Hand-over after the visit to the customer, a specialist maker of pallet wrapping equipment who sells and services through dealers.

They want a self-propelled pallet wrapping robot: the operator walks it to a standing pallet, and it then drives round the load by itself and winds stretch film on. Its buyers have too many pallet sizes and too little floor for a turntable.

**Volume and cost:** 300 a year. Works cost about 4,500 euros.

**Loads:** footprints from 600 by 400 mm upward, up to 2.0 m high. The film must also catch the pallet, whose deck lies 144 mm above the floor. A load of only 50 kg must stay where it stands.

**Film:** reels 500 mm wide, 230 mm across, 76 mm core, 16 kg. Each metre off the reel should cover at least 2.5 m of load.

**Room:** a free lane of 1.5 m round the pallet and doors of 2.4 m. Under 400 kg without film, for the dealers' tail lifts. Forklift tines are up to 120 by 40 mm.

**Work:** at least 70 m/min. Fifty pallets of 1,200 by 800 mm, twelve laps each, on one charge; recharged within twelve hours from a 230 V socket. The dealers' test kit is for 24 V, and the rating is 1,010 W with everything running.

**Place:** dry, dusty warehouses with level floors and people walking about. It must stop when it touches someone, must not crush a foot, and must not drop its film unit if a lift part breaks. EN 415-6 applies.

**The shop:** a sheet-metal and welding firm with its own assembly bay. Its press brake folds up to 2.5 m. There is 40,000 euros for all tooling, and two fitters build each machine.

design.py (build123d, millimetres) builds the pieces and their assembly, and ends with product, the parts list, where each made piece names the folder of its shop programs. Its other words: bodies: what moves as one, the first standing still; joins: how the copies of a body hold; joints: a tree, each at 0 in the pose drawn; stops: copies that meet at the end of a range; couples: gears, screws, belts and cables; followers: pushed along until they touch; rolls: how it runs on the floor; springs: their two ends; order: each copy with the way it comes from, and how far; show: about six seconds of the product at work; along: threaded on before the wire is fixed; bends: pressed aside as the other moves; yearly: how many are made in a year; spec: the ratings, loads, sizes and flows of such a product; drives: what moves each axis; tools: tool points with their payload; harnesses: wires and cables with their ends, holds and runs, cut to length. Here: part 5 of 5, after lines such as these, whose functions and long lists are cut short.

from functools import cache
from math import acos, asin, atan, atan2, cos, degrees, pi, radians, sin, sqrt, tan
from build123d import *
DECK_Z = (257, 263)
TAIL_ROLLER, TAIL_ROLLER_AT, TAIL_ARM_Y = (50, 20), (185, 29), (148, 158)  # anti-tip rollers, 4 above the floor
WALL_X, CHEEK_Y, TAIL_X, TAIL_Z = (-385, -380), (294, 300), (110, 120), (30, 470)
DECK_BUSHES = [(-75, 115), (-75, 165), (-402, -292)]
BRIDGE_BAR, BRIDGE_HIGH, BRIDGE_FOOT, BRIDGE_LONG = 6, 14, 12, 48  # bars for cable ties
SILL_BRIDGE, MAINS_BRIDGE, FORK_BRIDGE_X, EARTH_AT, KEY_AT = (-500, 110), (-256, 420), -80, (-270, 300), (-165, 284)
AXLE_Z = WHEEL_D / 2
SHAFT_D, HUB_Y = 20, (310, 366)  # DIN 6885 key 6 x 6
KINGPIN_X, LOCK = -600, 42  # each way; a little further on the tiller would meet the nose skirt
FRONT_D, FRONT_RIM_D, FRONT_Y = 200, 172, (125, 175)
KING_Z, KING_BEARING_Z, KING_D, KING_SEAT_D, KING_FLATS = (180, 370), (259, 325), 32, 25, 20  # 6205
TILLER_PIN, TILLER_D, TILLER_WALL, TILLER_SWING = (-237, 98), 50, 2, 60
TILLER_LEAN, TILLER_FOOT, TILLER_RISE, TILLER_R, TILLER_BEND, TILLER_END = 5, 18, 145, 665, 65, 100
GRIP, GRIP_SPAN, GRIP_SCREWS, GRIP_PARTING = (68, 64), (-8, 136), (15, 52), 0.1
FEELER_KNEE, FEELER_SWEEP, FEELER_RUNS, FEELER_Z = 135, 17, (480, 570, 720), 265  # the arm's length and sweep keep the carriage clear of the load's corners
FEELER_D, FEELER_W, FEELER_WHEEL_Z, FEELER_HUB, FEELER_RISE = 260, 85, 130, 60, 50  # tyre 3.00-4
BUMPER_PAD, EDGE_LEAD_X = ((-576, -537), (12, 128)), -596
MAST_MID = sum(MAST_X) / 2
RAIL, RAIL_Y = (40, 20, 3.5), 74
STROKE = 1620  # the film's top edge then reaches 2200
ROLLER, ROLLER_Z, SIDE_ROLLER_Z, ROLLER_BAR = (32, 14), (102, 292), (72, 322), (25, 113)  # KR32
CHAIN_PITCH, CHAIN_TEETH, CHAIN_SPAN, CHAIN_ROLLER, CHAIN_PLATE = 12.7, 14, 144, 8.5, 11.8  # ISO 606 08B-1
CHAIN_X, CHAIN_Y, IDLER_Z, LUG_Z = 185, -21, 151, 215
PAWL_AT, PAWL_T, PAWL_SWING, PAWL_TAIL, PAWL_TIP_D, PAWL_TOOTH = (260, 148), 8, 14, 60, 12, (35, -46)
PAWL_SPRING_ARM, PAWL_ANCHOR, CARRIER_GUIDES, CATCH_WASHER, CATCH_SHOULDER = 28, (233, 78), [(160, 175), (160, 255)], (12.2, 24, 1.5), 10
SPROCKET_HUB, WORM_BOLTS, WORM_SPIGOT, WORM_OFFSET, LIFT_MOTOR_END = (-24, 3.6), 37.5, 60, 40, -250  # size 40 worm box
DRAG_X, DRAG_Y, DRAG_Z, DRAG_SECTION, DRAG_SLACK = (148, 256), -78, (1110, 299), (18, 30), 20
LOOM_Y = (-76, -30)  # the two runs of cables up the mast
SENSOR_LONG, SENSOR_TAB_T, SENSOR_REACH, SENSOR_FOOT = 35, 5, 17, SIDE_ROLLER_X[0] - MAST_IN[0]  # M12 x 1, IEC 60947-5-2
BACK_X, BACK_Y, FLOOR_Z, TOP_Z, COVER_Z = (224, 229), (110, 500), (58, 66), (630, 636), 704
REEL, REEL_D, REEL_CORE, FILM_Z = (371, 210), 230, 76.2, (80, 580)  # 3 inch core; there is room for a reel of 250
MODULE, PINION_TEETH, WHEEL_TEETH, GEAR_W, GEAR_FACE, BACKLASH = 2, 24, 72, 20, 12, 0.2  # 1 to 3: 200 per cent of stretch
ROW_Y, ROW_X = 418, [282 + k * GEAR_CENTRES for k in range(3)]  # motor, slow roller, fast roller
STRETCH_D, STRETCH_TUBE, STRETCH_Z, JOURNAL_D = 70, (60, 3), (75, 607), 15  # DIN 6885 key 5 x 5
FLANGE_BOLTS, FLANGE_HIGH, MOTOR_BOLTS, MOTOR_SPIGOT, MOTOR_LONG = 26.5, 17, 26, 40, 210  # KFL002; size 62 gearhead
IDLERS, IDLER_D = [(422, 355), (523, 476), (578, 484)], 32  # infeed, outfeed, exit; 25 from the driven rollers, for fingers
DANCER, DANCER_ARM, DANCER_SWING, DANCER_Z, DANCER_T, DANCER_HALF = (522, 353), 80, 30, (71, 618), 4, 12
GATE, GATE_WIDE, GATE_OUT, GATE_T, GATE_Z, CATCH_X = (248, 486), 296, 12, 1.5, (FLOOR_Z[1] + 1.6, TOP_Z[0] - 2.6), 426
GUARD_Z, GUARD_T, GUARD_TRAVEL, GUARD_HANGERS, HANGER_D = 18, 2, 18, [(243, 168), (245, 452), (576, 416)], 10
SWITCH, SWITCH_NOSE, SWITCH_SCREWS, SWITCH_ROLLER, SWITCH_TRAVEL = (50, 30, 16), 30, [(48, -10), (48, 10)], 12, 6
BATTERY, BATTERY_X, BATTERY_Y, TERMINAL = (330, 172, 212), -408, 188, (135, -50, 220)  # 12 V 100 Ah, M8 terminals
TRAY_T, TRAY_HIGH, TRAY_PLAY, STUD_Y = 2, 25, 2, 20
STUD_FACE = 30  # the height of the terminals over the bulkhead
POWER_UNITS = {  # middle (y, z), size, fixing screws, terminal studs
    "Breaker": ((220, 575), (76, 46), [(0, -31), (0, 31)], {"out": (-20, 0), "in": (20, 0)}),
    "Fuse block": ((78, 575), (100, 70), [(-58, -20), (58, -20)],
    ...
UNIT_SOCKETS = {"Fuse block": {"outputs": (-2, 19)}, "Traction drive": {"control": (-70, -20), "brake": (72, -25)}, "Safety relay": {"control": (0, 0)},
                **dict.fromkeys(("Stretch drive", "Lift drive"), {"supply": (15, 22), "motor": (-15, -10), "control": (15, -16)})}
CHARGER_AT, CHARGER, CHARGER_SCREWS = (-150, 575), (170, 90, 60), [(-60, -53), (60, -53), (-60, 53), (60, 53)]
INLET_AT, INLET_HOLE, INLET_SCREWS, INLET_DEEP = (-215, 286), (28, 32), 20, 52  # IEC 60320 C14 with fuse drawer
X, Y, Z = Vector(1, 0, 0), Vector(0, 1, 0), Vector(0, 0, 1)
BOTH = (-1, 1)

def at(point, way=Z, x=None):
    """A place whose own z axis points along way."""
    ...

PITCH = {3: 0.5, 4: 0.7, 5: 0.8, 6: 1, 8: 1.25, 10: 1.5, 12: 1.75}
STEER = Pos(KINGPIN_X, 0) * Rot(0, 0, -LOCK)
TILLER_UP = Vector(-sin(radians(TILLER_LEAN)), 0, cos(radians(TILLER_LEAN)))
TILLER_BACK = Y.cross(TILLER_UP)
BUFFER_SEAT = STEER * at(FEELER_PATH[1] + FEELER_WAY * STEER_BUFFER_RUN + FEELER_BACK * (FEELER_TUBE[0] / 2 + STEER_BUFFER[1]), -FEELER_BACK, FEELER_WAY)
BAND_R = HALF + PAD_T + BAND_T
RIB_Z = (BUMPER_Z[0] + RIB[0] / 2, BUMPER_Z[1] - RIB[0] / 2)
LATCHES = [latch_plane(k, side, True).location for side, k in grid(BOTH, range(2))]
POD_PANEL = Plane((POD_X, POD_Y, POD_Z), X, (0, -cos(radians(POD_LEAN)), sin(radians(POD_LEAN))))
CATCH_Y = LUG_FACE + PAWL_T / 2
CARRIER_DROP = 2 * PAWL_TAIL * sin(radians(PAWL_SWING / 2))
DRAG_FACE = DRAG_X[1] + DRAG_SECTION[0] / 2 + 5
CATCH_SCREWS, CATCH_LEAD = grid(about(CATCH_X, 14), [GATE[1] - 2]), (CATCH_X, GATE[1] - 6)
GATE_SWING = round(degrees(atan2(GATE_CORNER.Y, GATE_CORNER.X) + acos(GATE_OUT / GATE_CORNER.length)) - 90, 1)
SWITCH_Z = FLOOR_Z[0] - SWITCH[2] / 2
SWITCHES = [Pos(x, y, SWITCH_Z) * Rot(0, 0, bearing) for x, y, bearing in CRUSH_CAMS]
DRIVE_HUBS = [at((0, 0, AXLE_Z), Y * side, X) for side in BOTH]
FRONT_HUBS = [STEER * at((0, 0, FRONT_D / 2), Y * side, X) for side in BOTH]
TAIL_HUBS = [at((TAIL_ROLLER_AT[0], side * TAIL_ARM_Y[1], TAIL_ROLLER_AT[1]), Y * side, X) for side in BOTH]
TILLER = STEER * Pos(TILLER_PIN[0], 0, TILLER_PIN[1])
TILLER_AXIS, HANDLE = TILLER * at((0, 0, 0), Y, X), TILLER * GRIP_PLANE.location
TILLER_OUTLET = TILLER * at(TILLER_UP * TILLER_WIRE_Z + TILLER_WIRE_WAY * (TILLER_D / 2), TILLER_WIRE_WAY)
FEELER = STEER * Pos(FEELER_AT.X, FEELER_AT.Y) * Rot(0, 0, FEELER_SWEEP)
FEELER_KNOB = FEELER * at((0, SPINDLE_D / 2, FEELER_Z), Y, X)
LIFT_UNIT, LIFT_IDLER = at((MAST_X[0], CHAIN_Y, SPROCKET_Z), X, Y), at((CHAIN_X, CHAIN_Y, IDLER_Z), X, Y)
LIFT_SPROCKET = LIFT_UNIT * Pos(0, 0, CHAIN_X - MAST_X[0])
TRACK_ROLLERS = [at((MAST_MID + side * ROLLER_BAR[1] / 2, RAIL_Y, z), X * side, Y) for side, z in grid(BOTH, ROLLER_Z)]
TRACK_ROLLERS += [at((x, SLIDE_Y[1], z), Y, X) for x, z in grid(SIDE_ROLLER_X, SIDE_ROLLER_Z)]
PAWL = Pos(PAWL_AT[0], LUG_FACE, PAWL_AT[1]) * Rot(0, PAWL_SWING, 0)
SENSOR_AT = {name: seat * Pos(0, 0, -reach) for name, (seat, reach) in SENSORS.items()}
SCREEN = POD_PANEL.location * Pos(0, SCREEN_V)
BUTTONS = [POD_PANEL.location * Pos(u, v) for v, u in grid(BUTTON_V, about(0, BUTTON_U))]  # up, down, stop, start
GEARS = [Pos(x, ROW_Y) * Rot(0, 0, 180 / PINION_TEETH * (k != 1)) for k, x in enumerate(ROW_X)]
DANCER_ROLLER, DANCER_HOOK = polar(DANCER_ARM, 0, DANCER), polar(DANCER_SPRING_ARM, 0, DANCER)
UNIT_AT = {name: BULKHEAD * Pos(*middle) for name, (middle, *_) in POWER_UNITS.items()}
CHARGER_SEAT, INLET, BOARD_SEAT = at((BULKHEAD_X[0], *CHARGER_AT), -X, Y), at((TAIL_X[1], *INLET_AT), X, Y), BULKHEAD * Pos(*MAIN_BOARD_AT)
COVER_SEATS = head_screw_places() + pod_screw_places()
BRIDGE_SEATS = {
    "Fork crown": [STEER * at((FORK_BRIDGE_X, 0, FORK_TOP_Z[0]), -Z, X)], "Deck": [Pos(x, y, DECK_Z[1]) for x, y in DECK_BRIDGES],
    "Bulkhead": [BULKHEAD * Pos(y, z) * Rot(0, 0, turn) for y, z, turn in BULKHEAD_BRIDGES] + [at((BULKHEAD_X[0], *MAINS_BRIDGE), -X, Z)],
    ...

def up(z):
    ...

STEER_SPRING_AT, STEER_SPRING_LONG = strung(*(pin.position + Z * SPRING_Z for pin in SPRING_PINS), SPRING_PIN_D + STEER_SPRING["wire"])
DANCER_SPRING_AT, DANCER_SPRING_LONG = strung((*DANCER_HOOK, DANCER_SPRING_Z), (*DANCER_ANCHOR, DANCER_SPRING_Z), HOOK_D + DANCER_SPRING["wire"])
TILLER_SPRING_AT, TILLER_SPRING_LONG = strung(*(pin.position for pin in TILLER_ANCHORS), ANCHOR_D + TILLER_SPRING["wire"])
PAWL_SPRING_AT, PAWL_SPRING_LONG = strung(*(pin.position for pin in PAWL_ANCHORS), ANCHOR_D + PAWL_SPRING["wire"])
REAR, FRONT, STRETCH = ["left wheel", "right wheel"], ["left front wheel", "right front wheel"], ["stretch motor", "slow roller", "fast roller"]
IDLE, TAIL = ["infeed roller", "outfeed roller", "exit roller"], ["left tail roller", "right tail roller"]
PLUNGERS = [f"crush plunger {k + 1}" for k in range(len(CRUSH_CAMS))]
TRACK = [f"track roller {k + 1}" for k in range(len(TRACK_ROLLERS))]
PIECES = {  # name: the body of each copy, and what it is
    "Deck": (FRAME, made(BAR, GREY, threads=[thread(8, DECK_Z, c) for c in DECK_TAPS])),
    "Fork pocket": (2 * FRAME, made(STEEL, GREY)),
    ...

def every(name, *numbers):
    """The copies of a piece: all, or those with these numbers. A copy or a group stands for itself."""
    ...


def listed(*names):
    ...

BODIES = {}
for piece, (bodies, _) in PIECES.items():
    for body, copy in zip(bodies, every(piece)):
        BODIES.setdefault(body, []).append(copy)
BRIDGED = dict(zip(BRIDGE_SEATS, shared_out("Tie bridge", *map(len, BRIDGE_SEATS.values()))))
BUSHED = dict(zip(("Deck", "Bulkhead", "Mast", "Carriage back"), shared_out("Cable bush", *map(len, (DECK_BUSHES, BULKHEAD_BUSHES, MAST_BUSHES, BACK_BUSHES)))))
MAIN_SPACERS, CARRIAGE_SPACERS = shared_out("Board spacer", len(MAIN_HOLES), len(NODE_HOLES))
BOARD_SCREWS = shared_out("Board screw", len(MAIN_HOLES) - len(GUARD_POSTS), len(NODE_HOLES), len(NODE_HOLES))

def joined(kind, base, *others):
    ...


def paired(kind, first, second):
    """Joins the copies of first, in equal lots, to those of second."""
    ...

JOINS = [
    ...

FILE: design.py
    *joined("weld", "Mast back", "Guide rail-2", "Slot guard", "Head plate"), *joined("weld", "Head plate", "Cap boss", "Buffer post"), *joined("weld", "Pod box", every("Pod tab", 1, 2)),
    *joined("weld", "Slide plate", "Slide arm", "Drag arm"), *joined("weld", "Slide arm", "Roller bar"),
    *joined("weld", "Carriage back", "Carriage floor", "Carriage top", "Sensor tab-3"),
    *joined("weld", "Carriage top", "Cover post"), *joined("weld", "Dancer post", "Dancer arm"),
    *paired("overmould", "Roller sleeve", "Roller tube"), *paired("press", "Lower journal", "Roller tube"), *paired("press", "Upper journal", "Roller tube"),
    *paired("press", "Tiller anchor", ["Tiller lug-1", "Right fork cheek-1"]), *joined("press", "Catch pawl", "Pawl pin"), *joined("press", "Slide plate", "Pawl anchor"),
    *(join for plate, bushes in BUSHED.items() for join in joined("press", plate, bushes)),  # a lip also snaps behind the plate
    *joined("press", "Kingpin housing", "Kingpin outer ring"), *paired("press", "Front outer ring", "Front wheel"), *paired("press", "Hub cap", "Front wheel"),
    *joined("press", "Feeler wheel", "Feeler outer ring"), *paired("press", "Reel outer ring", ["Reel table-1", "Reel cone-1"]),
    *joined("press", "Reel tube", "Reel table", "Reel cone"), *joined("press", "Tiller boss", "Tiller bush"),
    *joined("press", "Tiller", "Tiller grommet"), *joined("press", "Dancer post", "Dancer bush"), *joined("press", "Carriage top", "Catch grommet"),
    *joined("press", "Carriage floor", every("Dowel pin", 1, 2)), *joined("press", "Carriage top", every("Dowel pin", 3, 4, 5, 6)),
    *joined("press", "Pod box", "Clinch nut", "Pod standoff"),
    *joined("glue", "Bumper band", "Safety edge"), *joined("glue", "Mast", "Slot brush"), *joined("glue", "Carriage floor", "Reel felt"),
    *paired("glue", "Tray liner", "Battery tray"), *paired("glue", "Badge", ["Left panel-1", "Right panel-1"]), *paired("glue", "Panel hook", ["Left panel-1", "Right panel-1"]),
    *paired("snap", "Latch cup", ["Left panel-1", "Right panel-1"]), *joined("snap", "Feeler spindle", "Circlip"),
    *joined("press", "Hood", "Latch insert"), *paired("press", "Fender insert", ["Left fender-1", "Right fender-1"]),  # knurled, and melted in
    *joined("clamp", "Touch screen", "Screen clamp"), *joined("rests", "Reel table", "Film reel")]


# ---------------------------------------------------------------- joints
def xyz(vector):
    return [round(v, 5) + 0.0 for v in Vector(vector)]


def point(place, *offset):
    return xyz((place * Pos(*offset)).position if offset else place.position)


def way(place, axis=Z):
    return Vector(point(place, *axis * 1000)) / 1000 - place.position / 1000


def joint(name, on, place, span=None, kind="hinge", moves=None, **more):
    return {"name": name, "type": kind, "on": on, "moves": moves or name, "at": point(place), "axis": xyz(way(place)), **({"range": list(span)} if span else {}), **more}


def stop(name, value, *between):
    return {"joint": name, "at": value, "between": list(between)}


FILM_MID = sum(FILM_Z) / 2
JOINTS = [
    *(joint(name, "frame", DRIVE_HUBS[1] * up(side * sum(HUB_Y) / 2)) for name, side in zip(REAR, BOTH)),
    joint("steering", "frame", STEER * up(KING_BEARING_Z[0]), (0, 2 * LOCK)),
    *(joint(name, "steering", FRONT_HUBS[1] * up(side * sum(FRONT_Y) / 2)) for name, side in zip(FRONT, BOTH)),
    *(joint(name, "frame", hub * up(TAIL_ROLLER[1] / 2)) for name, hub in zip(TAIL, TAIL_HUBS)),
    joint("tiller", "steering", TILLER * at((0, 0, 0), -Y), (0, TILLER_SWING)),  # let go, its spring folds it back behind the bumper
    joint("feeler knob", "steering", FEELER_KNOB, (0, 360), "screw", pitch=PITCH[8]),  # one turn frees the spindle; it can be screwed right out
    joint("feeler height", "steering", FEELER * up(FEELER_Z), (0, FEELER_RISE), "slide", "feeler spindle", after={"feeler knob": 360},
          holds_by=["Star knob-1", "Feeler spindle-1"]),
    joint("feeler wheel", "feeler spindle", FEELER * up(FEELER_WHEEL_Z)),
    joint("lift", "frame", Pos(MAST_MID, RAIL_Y, LUG_Z), (0, STROKE), "slide", "carriage"),
    joint("lift sprocket", "frame", LIFT_SPROCKET), joint("lift idler", "frame", LIFT_IDLER),
    joint("chain carrier", "carriage", at((CARRIER_GUIDES[0][0], CATCH_Y, LUG_Z), -Z), (0, round(CARRIER_DROP, 2)), "slide", holds_by=["Lift chain-1", "Chain lug-1"]),
    joint("fall catch", "carriage", PAWL * at((0, PAWL_T / 2, 0), -Y), (0, PAWL_SWING)),
    *(joint(name, "carriage", place * up(ROLLER[1] / 2)) for name, place in zip(TRACK, TRACK_ROLLERS)),
    *(joint(name, "carriage", place * up(TOP_Z[0])) for name, place in zip(STRETCH, GEARS)),
    *(joint(name, "carriage", Pos(x, y, FILM_MID)) for name, (x, y) in zip((*IDLE, "reel"), (*IDLERS, REEL))),
    joint("dancer", "carriage", Pos(*DANCER, FILM_MID), (0, DANCER_SWING)), joint("dancer roller", "dancer", Pos(*DANCER_ROLLER, FILM_MID)),
    joint("gate", "carriage", Pos(*GATE, FILM_MID), (0, GATE_SWING), holds_by="hand"),  # shut, the magnet catch holds it
    joint("crush plate", "carriage", Pos(*GUARD_HANGERS[0], FLOOR_Z[0]), (0, GUARD_TRAVEL), "slide", holds_by="load"),
    *(joint(name, "carriage", place * at((SWITCH_NOSE, 0, 0), X), (0, SWITCH_TRAVEL), "slide") for name, place in zip(PLUNGERS, SWITCHES))]
STOPS = [
    stop("steering", 0, "Feeler arm-1", "Steering buffer-1"), stop("steering", 2 * LOCK, "Steering lever-1", "Steering stop-2"),
    stop("tiller", 0, "Tiller-1", "Tiller buffer-1"), stop("tiller", TILLER_SWING, "Tiller lug-1", "Stop plate-1"),
    stop("feeler height", 0, "Circlip-2", "Feeler sleeve-1"), stop("feeler height", FEELER_RISE, "Circlip-1", "Feeler sleeve-1"),
    stop("lift", 0, "Slide plate-1", "Lift buffer-1"), stop("lift", STROKE, "Slide plate-1", "Lift buffer-2"),
    stop("dancer", 0, "Dancer arm-2", "Dowel pin-5"), stop("dancer", DANCER_SWING, "Dancer arm-2", "Dowel pin-6"),
    stop("gate", 0, "Gate-1", "Gate catch-1"), stop("gate", GATE_SWING, "Gate-1", "Carriage back-1"),
    stop("chain carrier", 0, "Chain carrier-1", "Slide screw-1"), stop("chain carrier", round(CARRIER_DROP, 2), "Chain carrier-1", "Slide screw-2"),
    stop("crush plate", 0, "Hanger washer-1", "Carriage floor-1"), stop("crush plate", GUARD_TRAVEL, "Crush hanger-1", "Carriage floor-1")]
FOLLOWERS = [{"joint": "fall catch", "between": ["Catch pawl-1", "Chain carrier-1"], "toward": 1},
             *({"joint": name, "between": list(pair), "toward": -1} for name, *pair in zip(PLUNGERS, every("Crush plunger"), every("Crush pin")))]
COUPLES = [
    {"follows": "lift sprocket", "drive": "lift", "ratio": 360 / (CHAIN_TEETH * CHAIN_PITCH), "between": ["Lift sprocket-1", "Chain lug-1"], "belt": "Lift chain-1"},
    {"follows": "lift idler", "drive": "lift sprocket", "between": ["Idler sprocket-1", "Lift sprocket-1"], "belt": "Lift chain-1"},
    {"follows": "slow roller", "drive": "stretch motor", "ratio": -PINION_TEETH / WHEEL_TEETH, "between": ["Gear wheel-1", "Pinion-1"]},
    {"follows": "fast roller", "drive": "slow roller", "ratio": -WHEEL_TEETH / PINION_TEETH, "between": ["Pinion-2", "Gear wheel-1"]}]


# ---------------------------------------------------------------- order of assembly
def put(direction, travel, *lots):
    """One step for each lot, all coming from the same side; a tuple of pieces goes in together."""
    return [{"put": listed(*lot) if isinstance(lot, tuple) else listed(lot), "from": xyz(direction), "travel": travel} for lot in lots]


def led_in(lot, *moves, **more):
    return [{"put": listed(lot), **({"path": [xyz(move) for move in moves]} if moves else {}), **more}]


def group(name, first, *steps):
    return [{"group": name, "steps": [{"put": listed(*first) if isinstance(first, tuple) else listed(first)}, *sum(steps, [])]}]


def rings(name, k):
    return f"{name} inner ring-{k}", f"{name} outer ring-{k}"


ACROSS, AHEAD, PANEL_OUT = way(STEER, Y), way(STEER, -X), POD_PANEL.z_dir
SIDES = list(zip((1, 2), BOTH))
CHASSIS_ORDER = [
    led_in("Deck"), put(-Z, 300, "Fork pocket", "Front wall", "Axle cheek"), put(-Z, 200, "Axle saddle"), put(X, 100, "Tail plate", "Tail arm"),
    put(-Y, 50, "Left side plate"), put(Y, 50, "Right side plate"), put(-Z, 200, BRIDGED["Left side plate"], "Buffer seat"),
    put(Z, 450, "Hood post", "Steering stop", "Spring anchor", "Spring pin-2", "Corner bracket", "Bulkhead", "Gusset", "Battery tray", BRIDGED["Deck"]),
    put(Z, 450, BRIDGED["Bulkhead"]), put(-Z, 260, BUSHED["Deck"]), led_in(BUSHED["Bulkhead"], X * -9, Z * 450),
    put(-Z, 250, "Nose beam"), put(Z, 450, "Nose beam screw"),
    put(-Z, 250, ("Transaxle", "Traction motor", "Traction brake", "Half shaft"), "Axle screw"),
    *(led_in(f"Wheel key-{k}", X * 10, Y * (100 * side)) for k, side in SIDES),
    *(put(Y * side, 100, (f"Drive wheel-{k}", f"Drive tyre-{k}"), f"Wheel washer-{k}", f"Wheel bolt-{k}") for k, side in SIDES)]
STEERING_ORDER = [
    group("steering head", "Kingpin housing", put(-Z, 40, rings("Kingpin", 1)), put(Z, 90, "Kingpin spacer", rings("Kingpin", 2))),
    put(Z, 450, "@steering head", "Housing screw"),
    *(group(FRONT[k - 1], (f"Front wheel-{k}", f"Front tyre-{k}"), put(ACROSS * -side, 60, rings("Front", 2 * k - 1)),
            put(ACROSS * side, 60, f"Wheel spacer-{k}", rings("Front", 2 * k))) for k, side in SIDES),
    group("fork", "Fork crown", put(Z, 50, "Kingpin"), put(-Z, 50, "Stop plate", BRIDGED["Fork crown"]), put(-ACROSS, 50, "Left fork cheek"),
          put(ACROSS, 400, "Right fork cheek", "Front axle"),
          put(ACROSS, 200, "Tiller anchor-2"), put(AHEAD, 100, "Tiller buffer"),
          *(put(ACROSS * side, 80, "@" + FRONT[k - 1], f"Front washer-{k}", f"Front screw-{k}", f"Hub cap-{k}") for k, side in SIDES)),
    put(-Z, 400, "@fork"), group("lever", "Steering lever", put(Z, 30, "Spring pin-1")),
    put(Z, 400, "Kingpin washer", "@lever", "Kingpin nut"), put(-X, 200, "Corner sensor", "Sensor nut-1"),
    led_in("Steering spring", Y * -60, Z * 350)]
ELECTRICS_ORDER = [
    *(led_in(lot, X * 60, Z * 450) for lot in (*POWER_UNITS, "Unit washer", "Unit screw")), put(X, 350, MAIN_SPACERS, "Main board", BOARD_SCREWS[0], "Mains inlet", "Inlet screw"),
    put(X, 100, "Key switch"), put(-X, 60, "Key switch nut", "Earth lock washer", "Earth screw")]
BATTERY_ORDER = [
    *(group(name.lower(), name, put(Y * -side, 30, every("Fender insert", 2 * k - 1, 2 * k))) for name, (k, side) in zip(("Left fender", "Right fender"), SIDES)),
    put(Z, 450, "Tray liner", "Battery stud", every("Stud nut", 1, 2), "Battery", "Battery clamp", every("Stud nut", 3, 4), "@left fender", "@right fender", "Nose skirt"),
    put(Z, 450, "Skirt washer", "Skirt screw"), put(-X, 700, "Charger", "Charger washer", "Charger screw"), put(X, 350, "Guard spacer", "Board guard", "Guard screw"),
    *(led_in(every("Fender screw", 2 * k - 1, 2 * k), Y * (-30 * side), X * 100) for k, side in SIDES)]
HOOD_ORDER = [
    group("hood", "Hood", put(-Y, 50, "Left side cover"), put(Y, 50, "Right side cover"), *(put(way(place), 100, copy) for copy, place in zip(every("Latch insert"), LATCHES)),
          *(led_in(every("Side cover screw", 3 * k - 2, 3 * k - 1, 3 * k), Y * (-300 * side), Z * -200) for k, side in SIDES)),
    led_in("@hood", Z * 450, X * -1000), put(Z, 600, "Hood screw")]
TILLER_ORDER = [
    group("tiller", "Tiller", put(ACROSS, 200, "Tiller boss", "Handle loop-1"), put(-ACROSS, 200, "Handle loop-2"),
          put(way(TILLER, -TILLER_UP), 50, "Tiller plug"),
          put(-AHEAD, 800, "Tiller lug"), put(-ACROSS, 200, "Tiller anchor-1"), put(way(TILLER_OUTLET), 400, "Tiller grommet"),
          put(-ACROSS, 200, "Tiller bush-1"), put(ACROSS, 200, "Tiller bush-2"), put(way(HANDLE, X), 200, "Grip half-1", every("Grip screw", 1, 2)),
          put(way(HANDLE, -X), 200, "Rocker switch", "Grip half-2", every("Grip screw", 3, 4))),
    led_in("@tiller", AHEAD * 100, (AHEAD + Z) * 700), led_in("Tiller pin", ACROSS * -85, Z * -150),
    *(led_in(lot, ACROSS * 30, Z * -150) for lot in ("Tiller washer", "Tiller screw")), put(-Z, 150, "Tiller spring")]
NOSE_ORDER = [
    group("feeler arm", "Feeler arm", put(-ACROSS, 50, "Feeler flange"), put(Z, 80, "Feeler sleeve")),
    put(way(BUFFER_SEAT), 200, "Steering buffer"), led_in("@feeler arm", AHEAD * 150, Z * -350), led_in("Feeler screw", ACROSS * 30, Z * -200),
    group("feeler wheel", ("Feeler wheel", "Feeler tyre"), put(-Z, 60, rings("Feeler", 1)), put(Z, 100, "Feeler spacer", rings("Feeler", 2), "Feeler spindle"),
          put(-Z, 60, "Feeler washer", "Spindle screw"), put(way(FEELER, -X), 60, "Circlip-1")),
    put(-Z, 450, "@feeler wheel"), put(way(FEELER, -X), 300, "Circlip-2"), put(way(FEELER_KNOB), 200, "Star knob"),
    group("bumper", "Bumper band", put(-Z, 50, "Safety edge-1"), put(Z, 50, "Safety edge-2")), put(-Z, 150, "Bumper pad", "@bumper", "Bumper clamp"),
    *(put(Y * side, 500, every("Bumper screw", *range(4 * k - 3, 4 * k + 1))) for k, side in SIDES)]
MAST_ORDER = [
    group("pawl", "Catch pawl", put(-Y, 50, "Pawl pin")),
    group("slide", "Slide plate", put(Y, 50, "Slide arm"), put(X, 150, "Roller bar", "Drag arm"), put(-X, 100, BRIDGED["Slide arm"]),
          *(put(way(place), 120, (f"Roller stud-{k}", f"Track roller-{k}")) for k, place in list(enumerate(TRACK_ROLLERS, 1))[::-1]),
          put(-Y, 150, "Roller washer", "Roller nut", "Slide washer", "Chain carrier", "@pawl", "Slide screw", "Pawl anchor", "Pawl spring", "Chain lug", "Lug screw")),
    group("chain idler", "Idler yoke", put(Z, 80, ("Idler hub", "Idler sprocket")), put(X, 100, "Idler bolt"), put(-X, 40, "Idler nut")),
    group("pod box", "Pod box", put(-Y, 100, every("Pod tab", 1, 2)), led_in("Clinch nut", X * -10, Y * -150),
          put(Y, 50, "Pod standoff"), put(-Y, 150, "Node board-1", BOARD_SCREWS[1])),
    group("mast foot", "Foot plate", put(Z, 100, "Lift buffer-1")),
    group("mast back", "Mast back", put(-X, 100, "Guide rail-2"), put(X, 50, "Slot guard")),
    group("mast", "Mast", put(X, 200, "Guide rail-1", every("Sensor tab", 1, 2)), *(led_in(lot, X * 40, Y * 50, X * 150) for lot in ("Drag pad", BRIDGED["Mast"])),
          put(X, 200, "Chain divider"), put(Z, 50, "Head plate", "Cap boss"), put(X, 100, "Buffer post", "@mast back"),
          put(-X, 50, "Mast flange", "Head tab"), put(-Y, 50, every("Pod tab", 3, 4)),
          put(-X, 150, BUSHED["Mast"], ("Lift gearmotor", "Lift shaft")), put(X, 200, "Lift motor screw"),
          led_in("Lift key", Y * 10, X * 200), put(X, 200, "Lift sprocket", "Sprocket washer", "Sprocket screw"), led_in("Lift buffer-2", Z * -15, Y * -50, X * 100),
          put(-Z, 2100, "Slot brush"), put(-Z, 350, "@slide", "@mast foot"), *(put(Y * side, 100, every("Foot screw", 2 * k - 1, 2 * k)) for k, side in SIDES),
          *(led_in(lot, Y * -25, X * 200) for lot in ("Limit sensor", every("Sensor nut", 2, 3))),
          put(X, 200, "Tension nut"), led_in("@chain idler", Y * -12, Z * 60, X * 200), put(-Z, 100, "Tension screw")),
    put(X, 300, "@mast", "Mast screw"), *(put(Y * side, 250, f"Tail roller-{k}", f"Tail roller screw-{k}") for k, side in SIDES),
    led_in("Lift chain", in_place="threaded"), led_in(listed("Energy chain", "Energy chain end"), in_place="threaded"), put(X, 200, "Drag pad screw", "Drag arm screw")]
CARRIAGE_ORDER = [
    *(group(name, f"Roller tube-{k}", led_in(f"Roller sleeve-{k}", in_place="wound"), put(-Z, 30, f"Lower journal-{k}"), put(Z, 30, f"Upper journal-{k}"))
      for k, name in enumerate(STRETCH[1:], 1)),
    group("dancer", "Dancer post", put(-Z, 30, "Dancer arm-1"), put(Z, 30, "Dancer arm-2", "Dancer bush-2"), put(X, 60, ("Dancer spindle", "Dancer roller")),
          put(-Z, 30, "Dancer bush-1", "Dancer screw-1"), put(Z, 30, "Dancer screw-2"), put(-Y, 50, "Hook nut-1"),
          led_in("Dancer hook", Z * -20, Y * -50), put(Z, 30, "Hook nut-2")),
    group("reel spindle", "Reel table", put(-Z, 30, rings("Reel", 1)),
          put(Z, 520, "Reel tube", "Reel shaft", "Reel cone", rings("Reel", 2), "Reel washer", "Reel head screw"), put(-Z, 30, "Reel shim")),
    group("crush plate", "Crush plate", put(Z, 50, "Crush hanger", "Crush pin"), put(-Z, 30, "Crush pin screw")),
    group("carriage", "Carriage back", put(X, 50, "Carriage floor", "Carriage top"), put(Z, 100, "Cover post"), put(-Z, 50, BRIDGED["Carriage floor"]),
          put(-X, 100, "Sensor tab-3", BRIDGED["Carriage back"], BUSHED["Carriage back"], CARRIAGE_SPACERS, "Node board-2", BOARD_SCREWS[2]),
          put(-Y, 500, "Photocell", "Sensor nut-5"), put(Z, 100, "Dancer sensor", "Sensor nut-4"),
          led_in(listed("Stretch gearmotor", "Stretch shaft"), Z * -60, Y * 150), put(Z, 100, "Stretch motor screw"),
          put(Y, 150, "@slow roller", "@fast roller", "Gate catch"), put(Z, 100, "Slot cover", "Catch grommet", "Catch screw"),
          *(put(Z * side, 100, *((f"Flange bearing-{n}", f"Bearing insert-{n}") for n in (2 * k - 1, 2 * k)),
                every("Flange screw", *range(4 * k - 3, 4 * k + 1))) for k, side in SIDES),
          put(Y, 100, "Set screw"), *(led_in(copy, way(place, X) * 10, Z * 100) for copy, place in zip(every("Gear key"), GEARS)),
          put(-Y, 400, ("Idler spindle-1", "Idler roller-1")), put(X, 100, ("Idler spindle-2", "Idler roller-2"), ("Idler spindle-3", "Idler roller-3")),
          put(-Z, 60, every("Idler screw", 1, 3, 5)), put(Z, 100, every("Idler screw", 2, 4, 6), "Pinion", "Gear wheel", "Gear washer", "Gear screw"),
          put(-Y, 400, "@dancer", "Hook nut-3"), put(-Z, 650, "Dancer anchor"), put(-Z, 650, "Dancer spring"),
          put(Y, 60, "Gate washer", "Gate"), put(Z, 700, "Reel felt"),
          put(-Z, 60, every("Dowel pin", 1, 2)), put(Z, 100, every("Dowel pin", 3, 4, 5, 6)), put(Z, 700, "@reel spindle"),
          put(-Z, 80, "Reel foot screw", *zip(every("Crush switch"), every("Crush plunger")), "Crush switch screw", "@crush plate"),
          *(led_in(lot, Z * 30, Y * -400) for lot in ("Hanger washer", "Hanger screw"))),
    put(X, 300, "@carriage", "Carriage screw")]
COVER_ORDER = [
    led_in("Node cover", X * -30, Z * 400), led_in("Node cover screw", X * -20, Z * 400), put(Z, 100, "Gear cover", "Gear cover screw"),
    led_in("@pod box", X * -5, Y * -450), put(X, 500, "Pod box screw"),
    put(X, 400, "Mast cover", "Back screw"),
    group("pod", "Pod", put(PANEL_OUT, 80, ("Touch screen", "Screen glass"), ("Jog button-1", "Jog cap-1"), ("Jog button-2", "Jog cap-2"),
                            ("Stop button", "Stop cap"), ("Start button", "Start cap")),
          put(-PANEL_OUT, 120, "Screen clamp", "Button nut")),
    put(-Y, 300, "@pod"), put(-X, 200, "Head cover"), *(put(way(place), 300, f"Cover washer-{k}", f"Cover screw-{k}") for k, place in enumerate(COVER_SEATS, 1)),
    put(Z, 80, "Cap", "Cap screw", "Lifting eye"),
    *(group(name.lower(), name, put(Y * side, 50, f"Badge-{k}"), put(Y * -side, 300, f"Panel hook-{k}"),
            *(put(way(LATCHES[n - 1]), 200, f"Latch cup-{n}") for n in (2 * k - 1, 2 * k)))
      + led_in("@" + name.lower(), (0, 0.8 * side, 20), (0, 3 * side, 3), Y * (60 * side), (0, 200 * side, 200), Y * (500 * side))
      for name, (k, side) in zip(("Left panel", "Right panel"), SIDES)),
    *(led_in(copy, way(place) * 60, Z * 400) for copy, place in zip(every("Latch lever"), LATCHES)),
    put(Z, 700, "Film reel")]


# ---------------------------------------------------------------- wiring
def stop_pins(into, out_of):
    """Both channels of the stop chain, on their way to a device and back."""
    return [f"STOP_{channel}{k}" for channel in "AB" for k in (into, out_of)]


def drive_pins(name):
    return ["GND", "ENABLE", name + "_SPEED", name + "_BACK"]


BUS = ["+24V", "GND", "BUS_A", "BUS_B"]
MAIN_PINS = {"J1": ["+24V", "GND", *stop_pins(0, 4), "REARM", "+24V", "COIL_FEED", "ENABLE"], "J2": ["+24V", "GND", "CHARGING"],
             "J3": stop_pins(0, 1), "J4": stop_pins(1, 2), "J8": [*BUS, *stop_pins(2, 3)], "J5": [*BUS, *stop_pins(3, 4)], "J11": ["COIL_FEED", "COIL", "MIRROR", "REARM"],
             "J6": drive_pins("STRETCH"), "J7": drive_pins("LIFT"), "J12": [*drive_pins("TRACTION"), "RUN"], "J9": ["+24V", "CORNER", "GND"], "J10": ["+24V", "AHEAD", "ASTERN"]}
NODE_PINS = {"J1": [*BUS, *stop_pins("_IN", "_OUT")], "J2": stop_pins("_IN", "_OUT"), "J3": BUS, **{f"J{k + 3}": ["+24V", f"INPUT{k}", "GND"] for k in range(1, 7)}}
MAIN, POD_BOARD, CARRIAGE_BOARD = listed("Main board", "Node board")
BUS_CABLE, MOTOR_CABLE, MAINS_CABLE = ("8x0.14 screened chain cable", 6.1), ("2x1.5 chain cable", 6.9), ("3x0.75 cable", 5.7)
SENSOR_CABLE, CONTACT_CABLE = ("3x0.25 cable", 4.3), ("4x0.14 cable", 4.2)
CORES = ["brown", "blue", "black", "white", "grey", "pink", "violet", "red", "orange", "yellow"]


def socket(board, reference, **more):
    return {"board": board, "ref": reference, "keyed": "label", **more}


def threaded(board, reference, **more):
    """A plug that goes on after its cable is drawn in."""
    return socket(board, reference, fitted_in_place=True, **more)


def in_pod(reference):
    return threaded(POD_BOARD, reference, after=every("Pod box screw")[-1])


def terminal(copy, by, where, out, row=None, **more):
    return {"on": every(copy)[0], "by": by, "at": xyz(where), "out": xyz(out), **({"row": xyz(row)} if row else {}), **more}


def stud(unit, name, out):
    return terminal(unit, "ring M6", point(UNIT_AT[unit], *POWER_UNITS[unit][3][name], STUD_FACE), out, X)


def unit_socket(unit, name, by):
    return terminal(unit, by, point(UNIT_AT[unit], *UNIT_SOCKETS[unit][name], STUD_FACE), X, Y, keyed="label")

def pole(k, end, out):
    return terminal(f"Battery-{k}", "ring M8", (BATTERY_X + end * TERMINAL[0], BOTH[k - 1] * (BATTERY_Y + TERMINAL[1]), DECK_Z[1] + TRAY_T + TERMINAL[2]), out, Z)


def sensor_lead(copy):
    return terminal(copy, "lead", point(SENSOR_AT[copy], 0, 0, SENSOR_LONG + 6), way(SENSOR_AT[copy]))


def tie(plate, k, d, side=0):
    """A bundle d across lies on top of a bridge of that plate, or beside it."""
    seat, off = BRIDGE_SEATS[plate][k], (BRIDGE_BAR + d) / 2 + 0.2
    return {"tie": BRIDGED[plate][k], "at": point(seat, 0, side * off, BRIDGE_HIGH - BRIDGE_BAR / 2 + off * (not side)), "along": xyz(way(seat, X))}


def nets(end):
    return (MAIN_PINS if end["board"] == MAIN else NODE_PINS)[end["ref"]]


def cable(kind, a, b, amps, names=None):
    """It joins a to b, pin for pin; without names, a is a board's socket."""
    names = names or [near if near == far else f"{near}>{far}" for near, far in zip(nets(a), nets(b if "board" in b else a))]
    colours = {SENSOR_CABLE: ["brown", "black", "blue"], MAINS_CABLE: ["brown", "green-yellow", "blue"]}.get(kind, CORES)
    return [{"kind": kind[0], "d": kind[1], "from": a, "to": b, "cores": [[net, str(k), str(k), colour, amps] for k, (net, colour) in enumerate(zip(names, colours), 1)]}]


def wires(a, b, size, amps, *cores):
    """cores: net, colour, and the pins at a and b unless they count from 1."""
    return [[net, (a, (pins or [k])[0]), (b, (pins or [k])[-1]), f"{size} {colour}", amps] for k, (net, colour, *pins) in enumerate(cores, 1)]


def harness(name, after, links, *runs, **dressing):
    """A run lists ends, holds, free lengths and points in turn; "chain" marks the one in the energy chain."""
    items = [item for run in runs for item in run if isinstance(item, dict)]
    items = [item for k, item in enumerate(items) if item not in items[:k]]
    holds, ends = [item for item in items if "along" in item], [item for item in items if "along" not in item]

    def label(item):
        if isinstance(item, dict):
            return f"T{holds.index(item) + 1}" if item in holds else f"X{ends.index(item) + 1}"
        return item if isinstance(item, int) else xyz(item)

    return {"name": name, "after": every(after)[-1], "ends": {label(end): end for end in ends}, "holds": {label(hold): hold for hold in holds},
            "runs": [{"via": [label(item) for item in run if not isinstance(item, str)], **{item: True for item in run if isinstance(item, str)}, **dressing} for run in runs],
            "wires": [[link[0], *(f"{label(end)}.{pin}" for end, pin in link[1:3]), *link[3:]] for link in links if isinstance(link, list)],
            "cables": [{**link, "from": label(link["from"]), "to": label(link["to"])} for link in links if isinstance(link, dict)]}


def power_wire(name, net, colour, *run, size="16 mm2", amps=42):
    return harness(name, "Charger screw", wires(run[0], run[-1], size, amps, (net, colour)), run)


def lead(name, after, kind, amps, *run, names=None):
    return harness(name, after, cable(kind, run[0], run[-1], amps, names), run)


def up_the_mast(bridges, d, side=0):
    return [item for k in bridges for item in (272, tie("Mast", k, d, side))][1:]


def power_harnesses():
    motor = terminal("Traction motor", "lead", (*DECK_BUSHES[0], AXLE_Z + 52), Z, Y, pitch=6)
    brake = terminal("Traction brake", "lead", (*DECK_BUSHES[1], AXLE_Z + 40), Z, Y)
    m1, m2, brake_out = stud("Traction drive", "M1", -Z), stud("Traction drive", "M2", -Z), unit_socket("Traction drive", "brake", "Mini-Fit 2")
    fork = {"at": [-100, 130, 305], "along": xyz(Vector(1, -0.6, -1).normalized())}
    return [
        power_wire("Battery link", "+12V", "black", pole(1, -1, Y), 265, (BATTERY_X - TERMINAL[0], 0, 505), pole(2, -1, -Y)),
        power_wire("Battery plus", "BATTERY", "red", pole(2, 1, X), 255, (-169, 138, 490), (-138, 170, 500), (-134, 235, 535), stud("Breaker", "in", -Z)),
        power_wire("Battery minus", "GND", "black", pole(1, 1, Y), 300, (-265, -50, 500), (-235, -10, 565), (-169, -4, 590), stud("Fuse block", "minus in", -Y)),
        power_wire("Breaker link", "MAIN", "red", stud("Breaker", "out", -Y), 75, stud("Fuse block", "plus in", Y)),
        power_wire("Contactor feed", "MAIN", "red", stud("Fuse block", "plus out", -Z), 59, stud("Contactor", "in", Z)),
        power_wire("Drive plus", "SWITCHED", "red", stud("Contactor", "out", -Z), 47, stud("Traction drive", "B+", Z), amps=22),
        power_wire("Drive minus", "GND", "black", stud("Fuse block", "minus out", -Z), 165, stud("Traction drive", "B-", Z), amps=22),
        power_wire("Fuse feed", "SWITCHED", "red", stud("Contactor", "tap", Z), 92, stud("Fuse block", "switched", -Z), amps=19),
        harness("Traction motor", "Charger screw", wires(m1, motor, "6 mm2", 22, ("M1", "red")) + wires(m2, motor, "6 mm2", 22, ("M2", "blue", 1, 2)),
                [m1, 79, fork, 145, (*DECK_BUSHES[0], 259), motor], [m2, 95, fork]),
        harness("Brake", "Charger screw", wires(brake_out, brake, "0.75 mm2", 0.8, ("BRAKE+", "red"), ("BRAKE-", "blue")),
                [brake_out, 200, (-90, 178, 310), (*DECK_BUSHES[1], 259), brake], cover="sleeve")]


def supply_harnesses():
    fuses, logic = {**unit_socket("Fuse block", "outputs", "Mega-Fit 2x4"), "fitted_in_place": True}, threaded(MAIN, "J2")
    stretch, lift = (unit_socket(unit, "supply", "Mega-Fit 2") for unit in ("Stretch drive", "Lift drive"))
    key_switch = terminal("Key switch", "screw", (TAIL_X[1] - 42, *KEY_AT), -X, Z, pitch=8)
    output, mains = (terminal("Charger", "lead", point(CHARGER_SEAT, side * CHARGER[0] / 2, -20, 26), Y * side, Z) for side in (1, -1))
    inlet, tail = terminal("Mains inlet", "lead", point(INLET, 0, 0, -INLET_DEEP), -X), terminal("Mains inlet", "lead", point(INLET, 0.3 - INLET_HOLE[0] / 2, 0, -30), -Y)
    earth = terminal("Earth lock washer", "ring M5", (TAIL_X[0] - 1, *EARTH_AT), Z, -X)
    left, right = tie("Bulkhead", 4, 10.7), tie("Bulkhead", 5, 12)
    fork = {"at": [-125, -70, 668], "along": xyz(Vector(0.6, -1, 0.2).normalized())}
    return [
        harness("Supply", "Charger screw",
                wires(stretch, fuses, "2.5 mm2", 10, ("GND", "black"), ("STRETCH+", "red")) + wires(lift, fuses, "2.5 mm2", 9, ("GND", "black", 1, 7), ("LIFT+", "red", 2, 8))
                + wires(logic, fuses, "1.5 mm2", 1.2, ("GND", "black", 2, 4))
                + wires(fuses, key_switch, "1.5 mm2", 1.2, ("LOGIC", "red", 3, 1)) + wires(logic, key_switch, "1.5 mm2", 1.2, ("+24V", "orange", 1, 2))
                + wires(output, fuses, "2.5 mm2", 12, ("CHARGE", "red", 1, 5), ("GND", "black", 2, 6)) + wires(logic, output, "0.5 mm2", 0.01, ("CHARGING", "white", 3)),
                [stretch, 135, (-85, -125, 660), fork, 49, left, 103, right, 140, (-135, 100, 650), (-98, 92, 625), (-105, 78, 597), fuses], [lift, 115, (-85, -100, 660), fork], [logic, 105, left],
                [output, 175, (-200, -20, 630), (-169, 20, 655), right],
                [left, 160, (-135, -14, 620), tie("Bulkhead", 6, 6), 395, (-125, -40, 370), (-60, -106, 285), tie("Deck", 4, 6, -1), 95, key_switch]),
        lead("Mains", "Charger screw", MAINS_CABLE, 3.5, inlet, 95, tie("Deck", 3, 5.7), 295, (-165, -245, 292), (-188, -252, 330), tie("Bulkhead", 7, 5.7),
             200, (-195, -265, 550), mains, names=["L", "PE", "N"]),
        harness("Earth", "Charger screw", wires(tail, earth, "0.75 mm2 600 V", 0, ("PE", "green-yellow")), [tail, 105, (92, -252, 335), earth])]


def control_harnesses():
    def loom(name, reference, amps, *run):
        plug = socket(MAIN, reference)
        return harness(name, "Charger screw", wires(plug, run[-1], "0.5 mm2", amps, *zip(MAIN_PINS[reference], CORES)), [plug, *run], cover="twisted")

    coil = terminal("Contactor", "spade 4.8", point(UNIT_AT["Contactor"], -30, -10, 12), -Y, Z, pitch=10)
    return [loom("Contactor coil", "J11", 0.3, 150, (-155, -40, 435), coil),
            loom("Drive control", "J12", 0.01, 215, (-135, -45, 400), (-105, 15, 335), unit_socket("Traction drive", "control", "Mini-Fit 2x3")),
            loom("Safety relay", "J1", 0.3, 85, unit_socket("Safety relay", "control", "Micro-Fit 2x5")),
            loom("Stretch control", "J6", 0.01, 65, unit_socket("Stretch drive", "control", "Micro-Fit 2x2")),
            loom("Lift control", "J7", 0.01, 65, unit_socket("Lift drive", "control", "Micro-Fit 2x2"))]


def chassis_harnesses():
    plugs = [threaded(MAIN, reference) for reference in ("J3", "J4")]
    edges = [terminal(copy, "lead", (EDGE_LEAD_X, -BAND_R, z), Y) for copy, z in zip(every("Safety edge"), RIB_Z)]
    top, sill = tie("Bulkhead", 0, 8.4), tie("Left side plate", 0, 8.4)
    tiller, rocker = threaded(MAIN, "J10"), terminal("Rocker switch", "solder", point(HANDLE, 0, 0, GRIP_SPAN[1] - 20), way(HANDLE, -Z),
                                                     way(HANDLE, X), pitch=7, after="Rocker switch-1")
    outlet = {"by": "Tiller grommet-1", "at": point(TILLER_OUTLET, 0, 0, -1), "along": xyz(way(TILLER_OUTLET))}
    in_tube = [point(TILLER, *(TILLER_UP * TILLER_RISE + (TILLER_BACK - TILLER_BACK.rotate(Axis.Y, angle)) * TILLER_R)) for angle in range(0, TILLER_BEND, 15)]
    return [
        harness("Safety edges", "Bumper screw", sum((cable(CONTACT_CABLE, plug, edge, 0.03) for plug, edge in zip(plugs, edges)), []),
                [plugs[0], 73, top, 315, (-125, -245, 360), (-85, -270, 345), (-120, -288, 300), (-170, -288, 282), tie("Deck", 2, 8.4), 390,
                 (-380, -288, 283), (*DECK_BUSHES[2], 259), (-402, -296, 195), (-440, -335, 120), sill, 155, (-580, -335, 50), edges[0]],
                [plugs[1], 74, top], [sill, 120, (-580, -342, 107), edges[1]]),
        lead("Corner sensor", "Charger screw", SENSOR_CABLE, 0.02, threaded(MAIN, "J9"), 73, tie("Bulkhead", 3, 4.3, 1), 225, (-145, -80, 315), (-169, -72, 292),
             tie("Deck", 1, 4.3, -1), 220, tie("Deck", 0, 4.3, -1), 325, (-540, -76, 280), (-640, -85, 305), (-702, -35, 343), sensor_lead("Corner sensor-1")),
        harness("Tiller", "Tiller screw", wires(tiller, rocker, "0.25 mm2 flex", 0.01, *zip(MAIN_PINS["J10"], CORES)),
                [tiller, 75, tie("Bulkhead", 3, 3.6, -1), 225, (-145, -68, 315), (-169, -64, 292), tie("Deck", 1, 3.6, 1), 220, tie("Deck", 0, 3.6, 1), 545,
                 (-490, -45, 335), (-560, -20, 410), (KINGPIN_X, 0, KING_Z[1]), (KINGPIN_X, 0, KING_Z[0]), point(STEER, -25, 0, 158), tie("Fork crown", 0, 3.6), 210,
                 point(STEER, -150, -16, 125), outlet, 1010, *in_tube, rocker], cover="sleeve")]


def mast_harnesses():
    motor, encoder = (terminal("Lift gearmotor", "lead", point(LIFT_UNIT, WORM_OFFSET + u, LIFT_MOTOR_END, -37), -Z) for u in (-10, 10))
    bus, power, hoist = threaded(MAIN, "J5"), *({**unit_socket(unit, "motor", "Mega-Fit 2"), "fitted_in_place": True} for unit in ("Stretch drive", "Lift drive"))
    node, stretch = socket(CARRIAGE_BOARD, "J1"), terminal("Stretch gearmotor", "screw", (ROW_X[0], ROW_Y, TOP_Z[0] - MOTOR_LONG), -Z, Y)
    first, last = tie("Bulkhead", 1, 13), tie("Carriage back", 2, 13)
    head, limit = tie("Mast", 8, 8.6, -1), sensor_lead("Limit sensor-2")
    fixed = {"tie": "Energy chain-1", "at": [DRAG_X[0] - 0.7, DRAG_Y, DRAG_Z[0] - 28], "along": xyz(Z)}
    moving = {"tie": "Energy chain end-1", "at": [DRAG_FACE - 10.7, DRAG_Y, DRAG_Z[1] - 41], "along": xyz(Z)}
    return [
        lead("Lift motor", "Mast screw", MOTOR_CABLE, 9, hoist, 255, (-90, -118, 570), (-110, -130, 480), tie("Bulkhead", 2, 6.9, 1), 280, (-110, -115, 300),
             tie("Deck", 5, 6.9, -1), 275, (90, -32, 280), (130, -22, 289),
             *up_the_mast((3, 4, 5, 7, 8), 6.9), 265, (133, -28, 1645), (95, -10, 1670), motor, names=["LIFT_A", "LIFT_B"]),
        lead("Pod bus", "Mast screw", BUS_CABLE, 0.5, threaded(MAIN, "J8"), 71, tie("Bulkhead", 2, 6.1, -1), 275, (-110, -100, 300),
             tie("Deck", 5, 6.1, 1), 270, (85, -20, 280), (130, -14, 289),
             *up_the_mast((3, 4, 5), 6.1, -1), 340, (133, -55, 1064), (85, -75, 1080), (85, -105, 1150), in_pod("J1")),
        lead("Lower limit", "Mast screw", SENSOR_CABLE, 0.02, in_pod("J7"), 360, (112, -62, 1240), (110, -62, 1090), (133, -62, 1064),
             *up_the_mast((5, 4, 3), 4.3, 1), 243, tie("Mast", 6, 4.3), 135, (149, -52, 95), sensor_lead("Limit sensor-1")),
        harness("Mast head", "Mast screw", cable(SENSOR_CABLE, in_pod("J8"), limit, 0.02) + cable(SENSOR_CABLE, in_pod("J9"), encoder, 0.02),
                [in_pod("J8"), 256, (95, -65, 1340), (133, -60, 1392), head, 292, tie("Mast", 9, 4.3), 160, (149, -50, 1920), limit],
                [in_pod("J9"), 405, (65, -62, 1215), (75, -55, 1360), (133, -54, 1392), head], [head, 265, (133, -21, 1645), (105, 10, 1665), encoder]),
        harness("Carriage", "Carriage screw", cable(BUS_CABLE, bus, node, 0.3) + cable(MOTOR_CABLE, power, stretch, 10, ["STRETCH_A", "STRETCH_B"]),
                [bus, 71, first, 275, (-110, -175, 305), tie("Deck", 4, 13), 270, (85, -82, 285), (130, LOOM_Y[0], 290), *up_the_mast((0, 1, 2), 13), 114, fixed],
                [power, 250, (-90, -182, 570), (-110, -192, 480), first], [fixed, 1064, moving, "chain"],
                [moving, 235, (250, -35, 202), (228, 31, 200), tie("Slide arm", 0, 13, 1), 134, last, 225, (204, 292, 290),
                 tie("Carriage back", 3, 6.9), 180, (195, 393, 365), (226, ROW_Y, 365), stretch],
                [last, 255, (204, 290, 245), (204, 220, 288), tie("Carriage back", 0, 6.1), 121, tie("Carriage back", 1, 6.1), 175, (168, 162, 555), node])]


def pod_harnesses():
    screen = terminal("Touch screen", "pluggable 3.81 4", point(SCREEN, -52, -20, -30), -PANEL_OUT, X)
    out = [harness("Screen", "Back screw", wires(socket(POD_BOARD, "J3"), screen, "AWG24", 0.3, *zip(BUS, CORES)),
                   [socket(POD_BOARD, "J3"), 160, (70, -90, 1275), screen], cover="twisted")]
    for copy, place, reference, length, lead_z in zip(listed("Jog button", "Stop button", "Start button"), BUTTONS, ("J5", "J6", "J2", "J4"),
                                                      (195, 240, 205, 250), (1215, 1230, 1170, 1195)):
        plug, contacts = socket(POD_BOARD, reference), terminal(copy, "screw", point(place, 0, 0, -42), -PANEL_OUT, X, pitch=5)
        used = [net for net in NODE_PINS[reference] if net != "GND"]
        out.append(harness(copy.replace("-", " "), "Back screw", wires(plug, contacts, "AWG24", 0.03, *zip(used, CORES)),
                           [plug, length, (115, -112, lead_z), contacts], cover="twisted"))
    return out


def carriage_harnesses():
    def stuck(x, y):
        return {"by": "glue", "on": "Carriage top-1", "at": [x, y, TOP_Z[1] + 2.4], "along": xyz(X)}

    plug, trunk = threaded(CARRIAGE_BOARD, "J2"), tie("Carriage back", 5, 4.2, 1)
    gate = terminal("Gate catch", "screw", (*CATCH_LEAD, TOP_Z[0]), Z, X, pitch=2)
    crush = [terminal(copy, "screw", point(place, SWITCH_NOSE + SWITCH[0], 0, 0), way(place, X), way(place, Y), pitch=4) for copy, place in zip(every("Crush switch"), SWITCHES)]
    fork, series = {"at": [242, 313, SWITCH_Z], "along": xyz(X)}, []
    for channel, pin, colour in (("A", 1, "brown"), ("B", 3, "white")):
        names = [f"STOP_{channel}{place}" for place in ("_IN", "_GATE", "_CRUSH1", "_CRUSH2", "_OUT")]
        for net, a, b in zip(names, [plug, gate, *crush], [gate, *crush, plug]):
            series += wires(a, b, "0.25 mm2 flex", 0.03, (net, colour, pin + (a is not plug), pin + (b is plug)))
    return [
        lead("Photocell", "Carriage screw", SENSOR_CABLE, 0.02, threaded(CARRIAGE_BOARD, "J8"), 145, (182, 280, 540), tie("Carriage back", 5, 4.3), 132, (204, 372, 500),
             tie("Carriage back", 6, 4.3), 160, (195, 392, 655), sensor_lead("Photocell-1")),
        lead("Dancer sensor", "Carriage screw", SENSOR_CABLE, 0.02, threaded(CARRIAGE_BOARD, "J6"), 188, (182, 232, 540), tie("Carriage back", 5, 4.3, -1), 118,
             tie("Carriage back", 6, 4.3, 1), 190, (205, 370, 645), (226, 366, 662), stuck(300, 368), 161, stuck(460, 368), 115, (512, 370, 672), sensor_lead("Dancer sensor-1")),
        harness("Gate and crush switches", "Carriage screw", series,
                [plug, 230, (182, 195, 530), trunk, 138, (211, 366, 495), tie("Carriage back", 6, 4.2, -1), 190, (205, 380, 645), (226, 374, 662), stuck(295, 379), 135,
                 (322, 420, 640), (328, 460, 640), stuck(356, 472), 92, (410, 478, 654), gate],
                [trunk, 245, (204, 347, 440), (190, 345, 365), tie("Carriage back", 4, 4.2), 155, tie("Carriage back", 7, 4.2), 85, (210, 312, 58), fork, 75, crush[0]], [fork, 75, crush[1]],
                [fork, 102, tie("Carriage floor", 1, 4.2, 1), 104, tie("Carriage floor", 0, 4.2, 1), 61, crush[2]], cover="sleeve")]


# Rails: BATTERY, 24 V from two batteries in series, 42 A with everything running, ahead of the 50 A breaker; SWITCHED, behind the contactor, feeds the traction drive
# (22 A, 70 A peak) and, each behind its own 12 A fuse, the lift drive (9 A) and the stretch drive (10 A), which limit their current; +24V, behind 2 A and the key switch,
# feeds boards, safety relay, screen and sensors; CHARGE, 12 A from the charger, behind 15 A.
# Main board: traction drive J12, lift drive J7, stretch drive J6, corner sensor J9 (laps are counted from the steering angle), tiller rocker J10.
# Pod board, on J8: screen, buttons, limit sensors, lift encoder. Carriage board, on J5: dancer.
# Stop chain: two channels run from the safety relay (J1) through both safety edges (J3, J4), the stop button, the gate switch and the three crush switches.
# A break in either, or a short to the other (a pressed edge) or to a rail, opens the relay: one output drops the contactor (J11), the other takes ENABLE from all three drives.
# It stays open until it is reset through the contactor's mirror contact.
HARNESSES = [*power_harnesses(), *supply_harnesses(), *control_harnesses(), *chassis_harnesses(), *mast_harnesses(), *pod_harnesses(), *carriage_harnesses()]


# ---------------------------------------------------------------- the product
def wrapping(run, height, dancer):
    """The joints after so many mm of travel: the film leaves at the robot's speed, and comes off the reel at a third of it."""
    def turns(diameter, share=1):
        return round(degrees(2 * run * share / diameter))

    slow = PINION_TEETH / WHEEL_TEETH
    return {"roll": run, "lift": height, "dancer": dancer, "feeler wheel": -turns(FEELER_D), "stretch motor": turns(STRETCH_D), "reel": turns(REEL_D, slow),
            "infeed roller": turns(IDLER_D, slow), "dancer roller": turns(IDLER_D), "outfeed roller": -turns(IDLER_D), **dict.fromkeys(FRONT, -turns(FRONT_D))}


product = {
    "name": "Self-propelled pallet wrapping robot",
    "yearly": 300,
    "pieces": {name: piece if "bought" in piece else {"folder": name.lower().replace(" ", "_"), **piece} for name, (_, piece) in PIECES.items()},
    "bodies": BODIES,
    "joins": JOINS,
    "joints": JOINTS,
    "stops": STOPS,
    "couples": COUPLES,
    "followers": FOLLOWERS,
    "bends": [["Slot brush-1", copy] for copy in listed("Slide arm", BRIDGED["Slide arm"])],
    "springs": [{"copy": copy, "from": [moving, point(place)], "to": [fixed, point(place, 0, 0, length)]} for copy, moving, fixed, place, length in (
        ("Steering spring-1", "steering", "frame", STEER_SPRING_AT, STEER_SPRING_LONG), ("Tiller spring-1", "tiller", "steering", TILLER_SPRING_AT, TILLER_SPRING_LONG),
        ("Dancer spring-1", "dancer", "carriage", DANCER_SPRING_AT, DANCER_SPRING_LONG), ("Pawl spring-1", "fall catch", "carriage", PAWL_SPRING_AT, PAWL_SPRING_LONG))],
    "rolls": {"along": [-1, 0, 0], "wheels": [list(pair) for pair in zip(REAR, every("Drive tyre"))]},  # the steered front wheels roll too
    "drives": [  # one motor drives both wheels through the differential, at 79 m/min: each is given half its torque
        *({"joint": name, "by": ["Transaxle-1", shaft], "rated": 18, "peak": 36, "speed": 600, "brake": True} for name, shaft in zip(REAR, every("Half shaft"))),
        {"joint": "lift", "by": ["Lift gearmotor-1", "Lift shaft-1"], "rated": 1130, "peak": 2160, "speed": 74},  # 32 Nm at 25 rpm; the worm locks itself
        {"joint": "stretch motor", "by": ["Stretch gearmotor-1", "Stretch shaft-1"], "rated": 4.6, "peak": 12, "speed": 2250}],
    "tools": [{"on": "Reel table-1", "at": [*REEL, FILM_MID], "payload_kg": 16}],
    "order": sum(CHASSIS_ORDER + STEERING_ORDER + ELECTRICS_ORDER + NOSE_ORDER + BATTERY_ORDER + MAST_ORDER + CARRIAGE_ORDER + HOOD_ORDER + TILLER_ORDER + COVER_ORDER, []),
    "harnesses": HARNESSES,
    "show": [{"move": {"steering": LOCK, "tiller": 45}, "seconds": 1}, {"move": {"tiller": 0}, "seconds": 0.6},
             {"move": wrapping(900, STROKE, 20), "seconds": 3, "steady": True}, {"move": wrapping(1800, 0, 0), "seconds": 3, "steady": True}, {"move": {"steering": 0}, "seconds": 1}],
    "spec": {"grams": 325000, "volts": 24, "watts": 1010}}
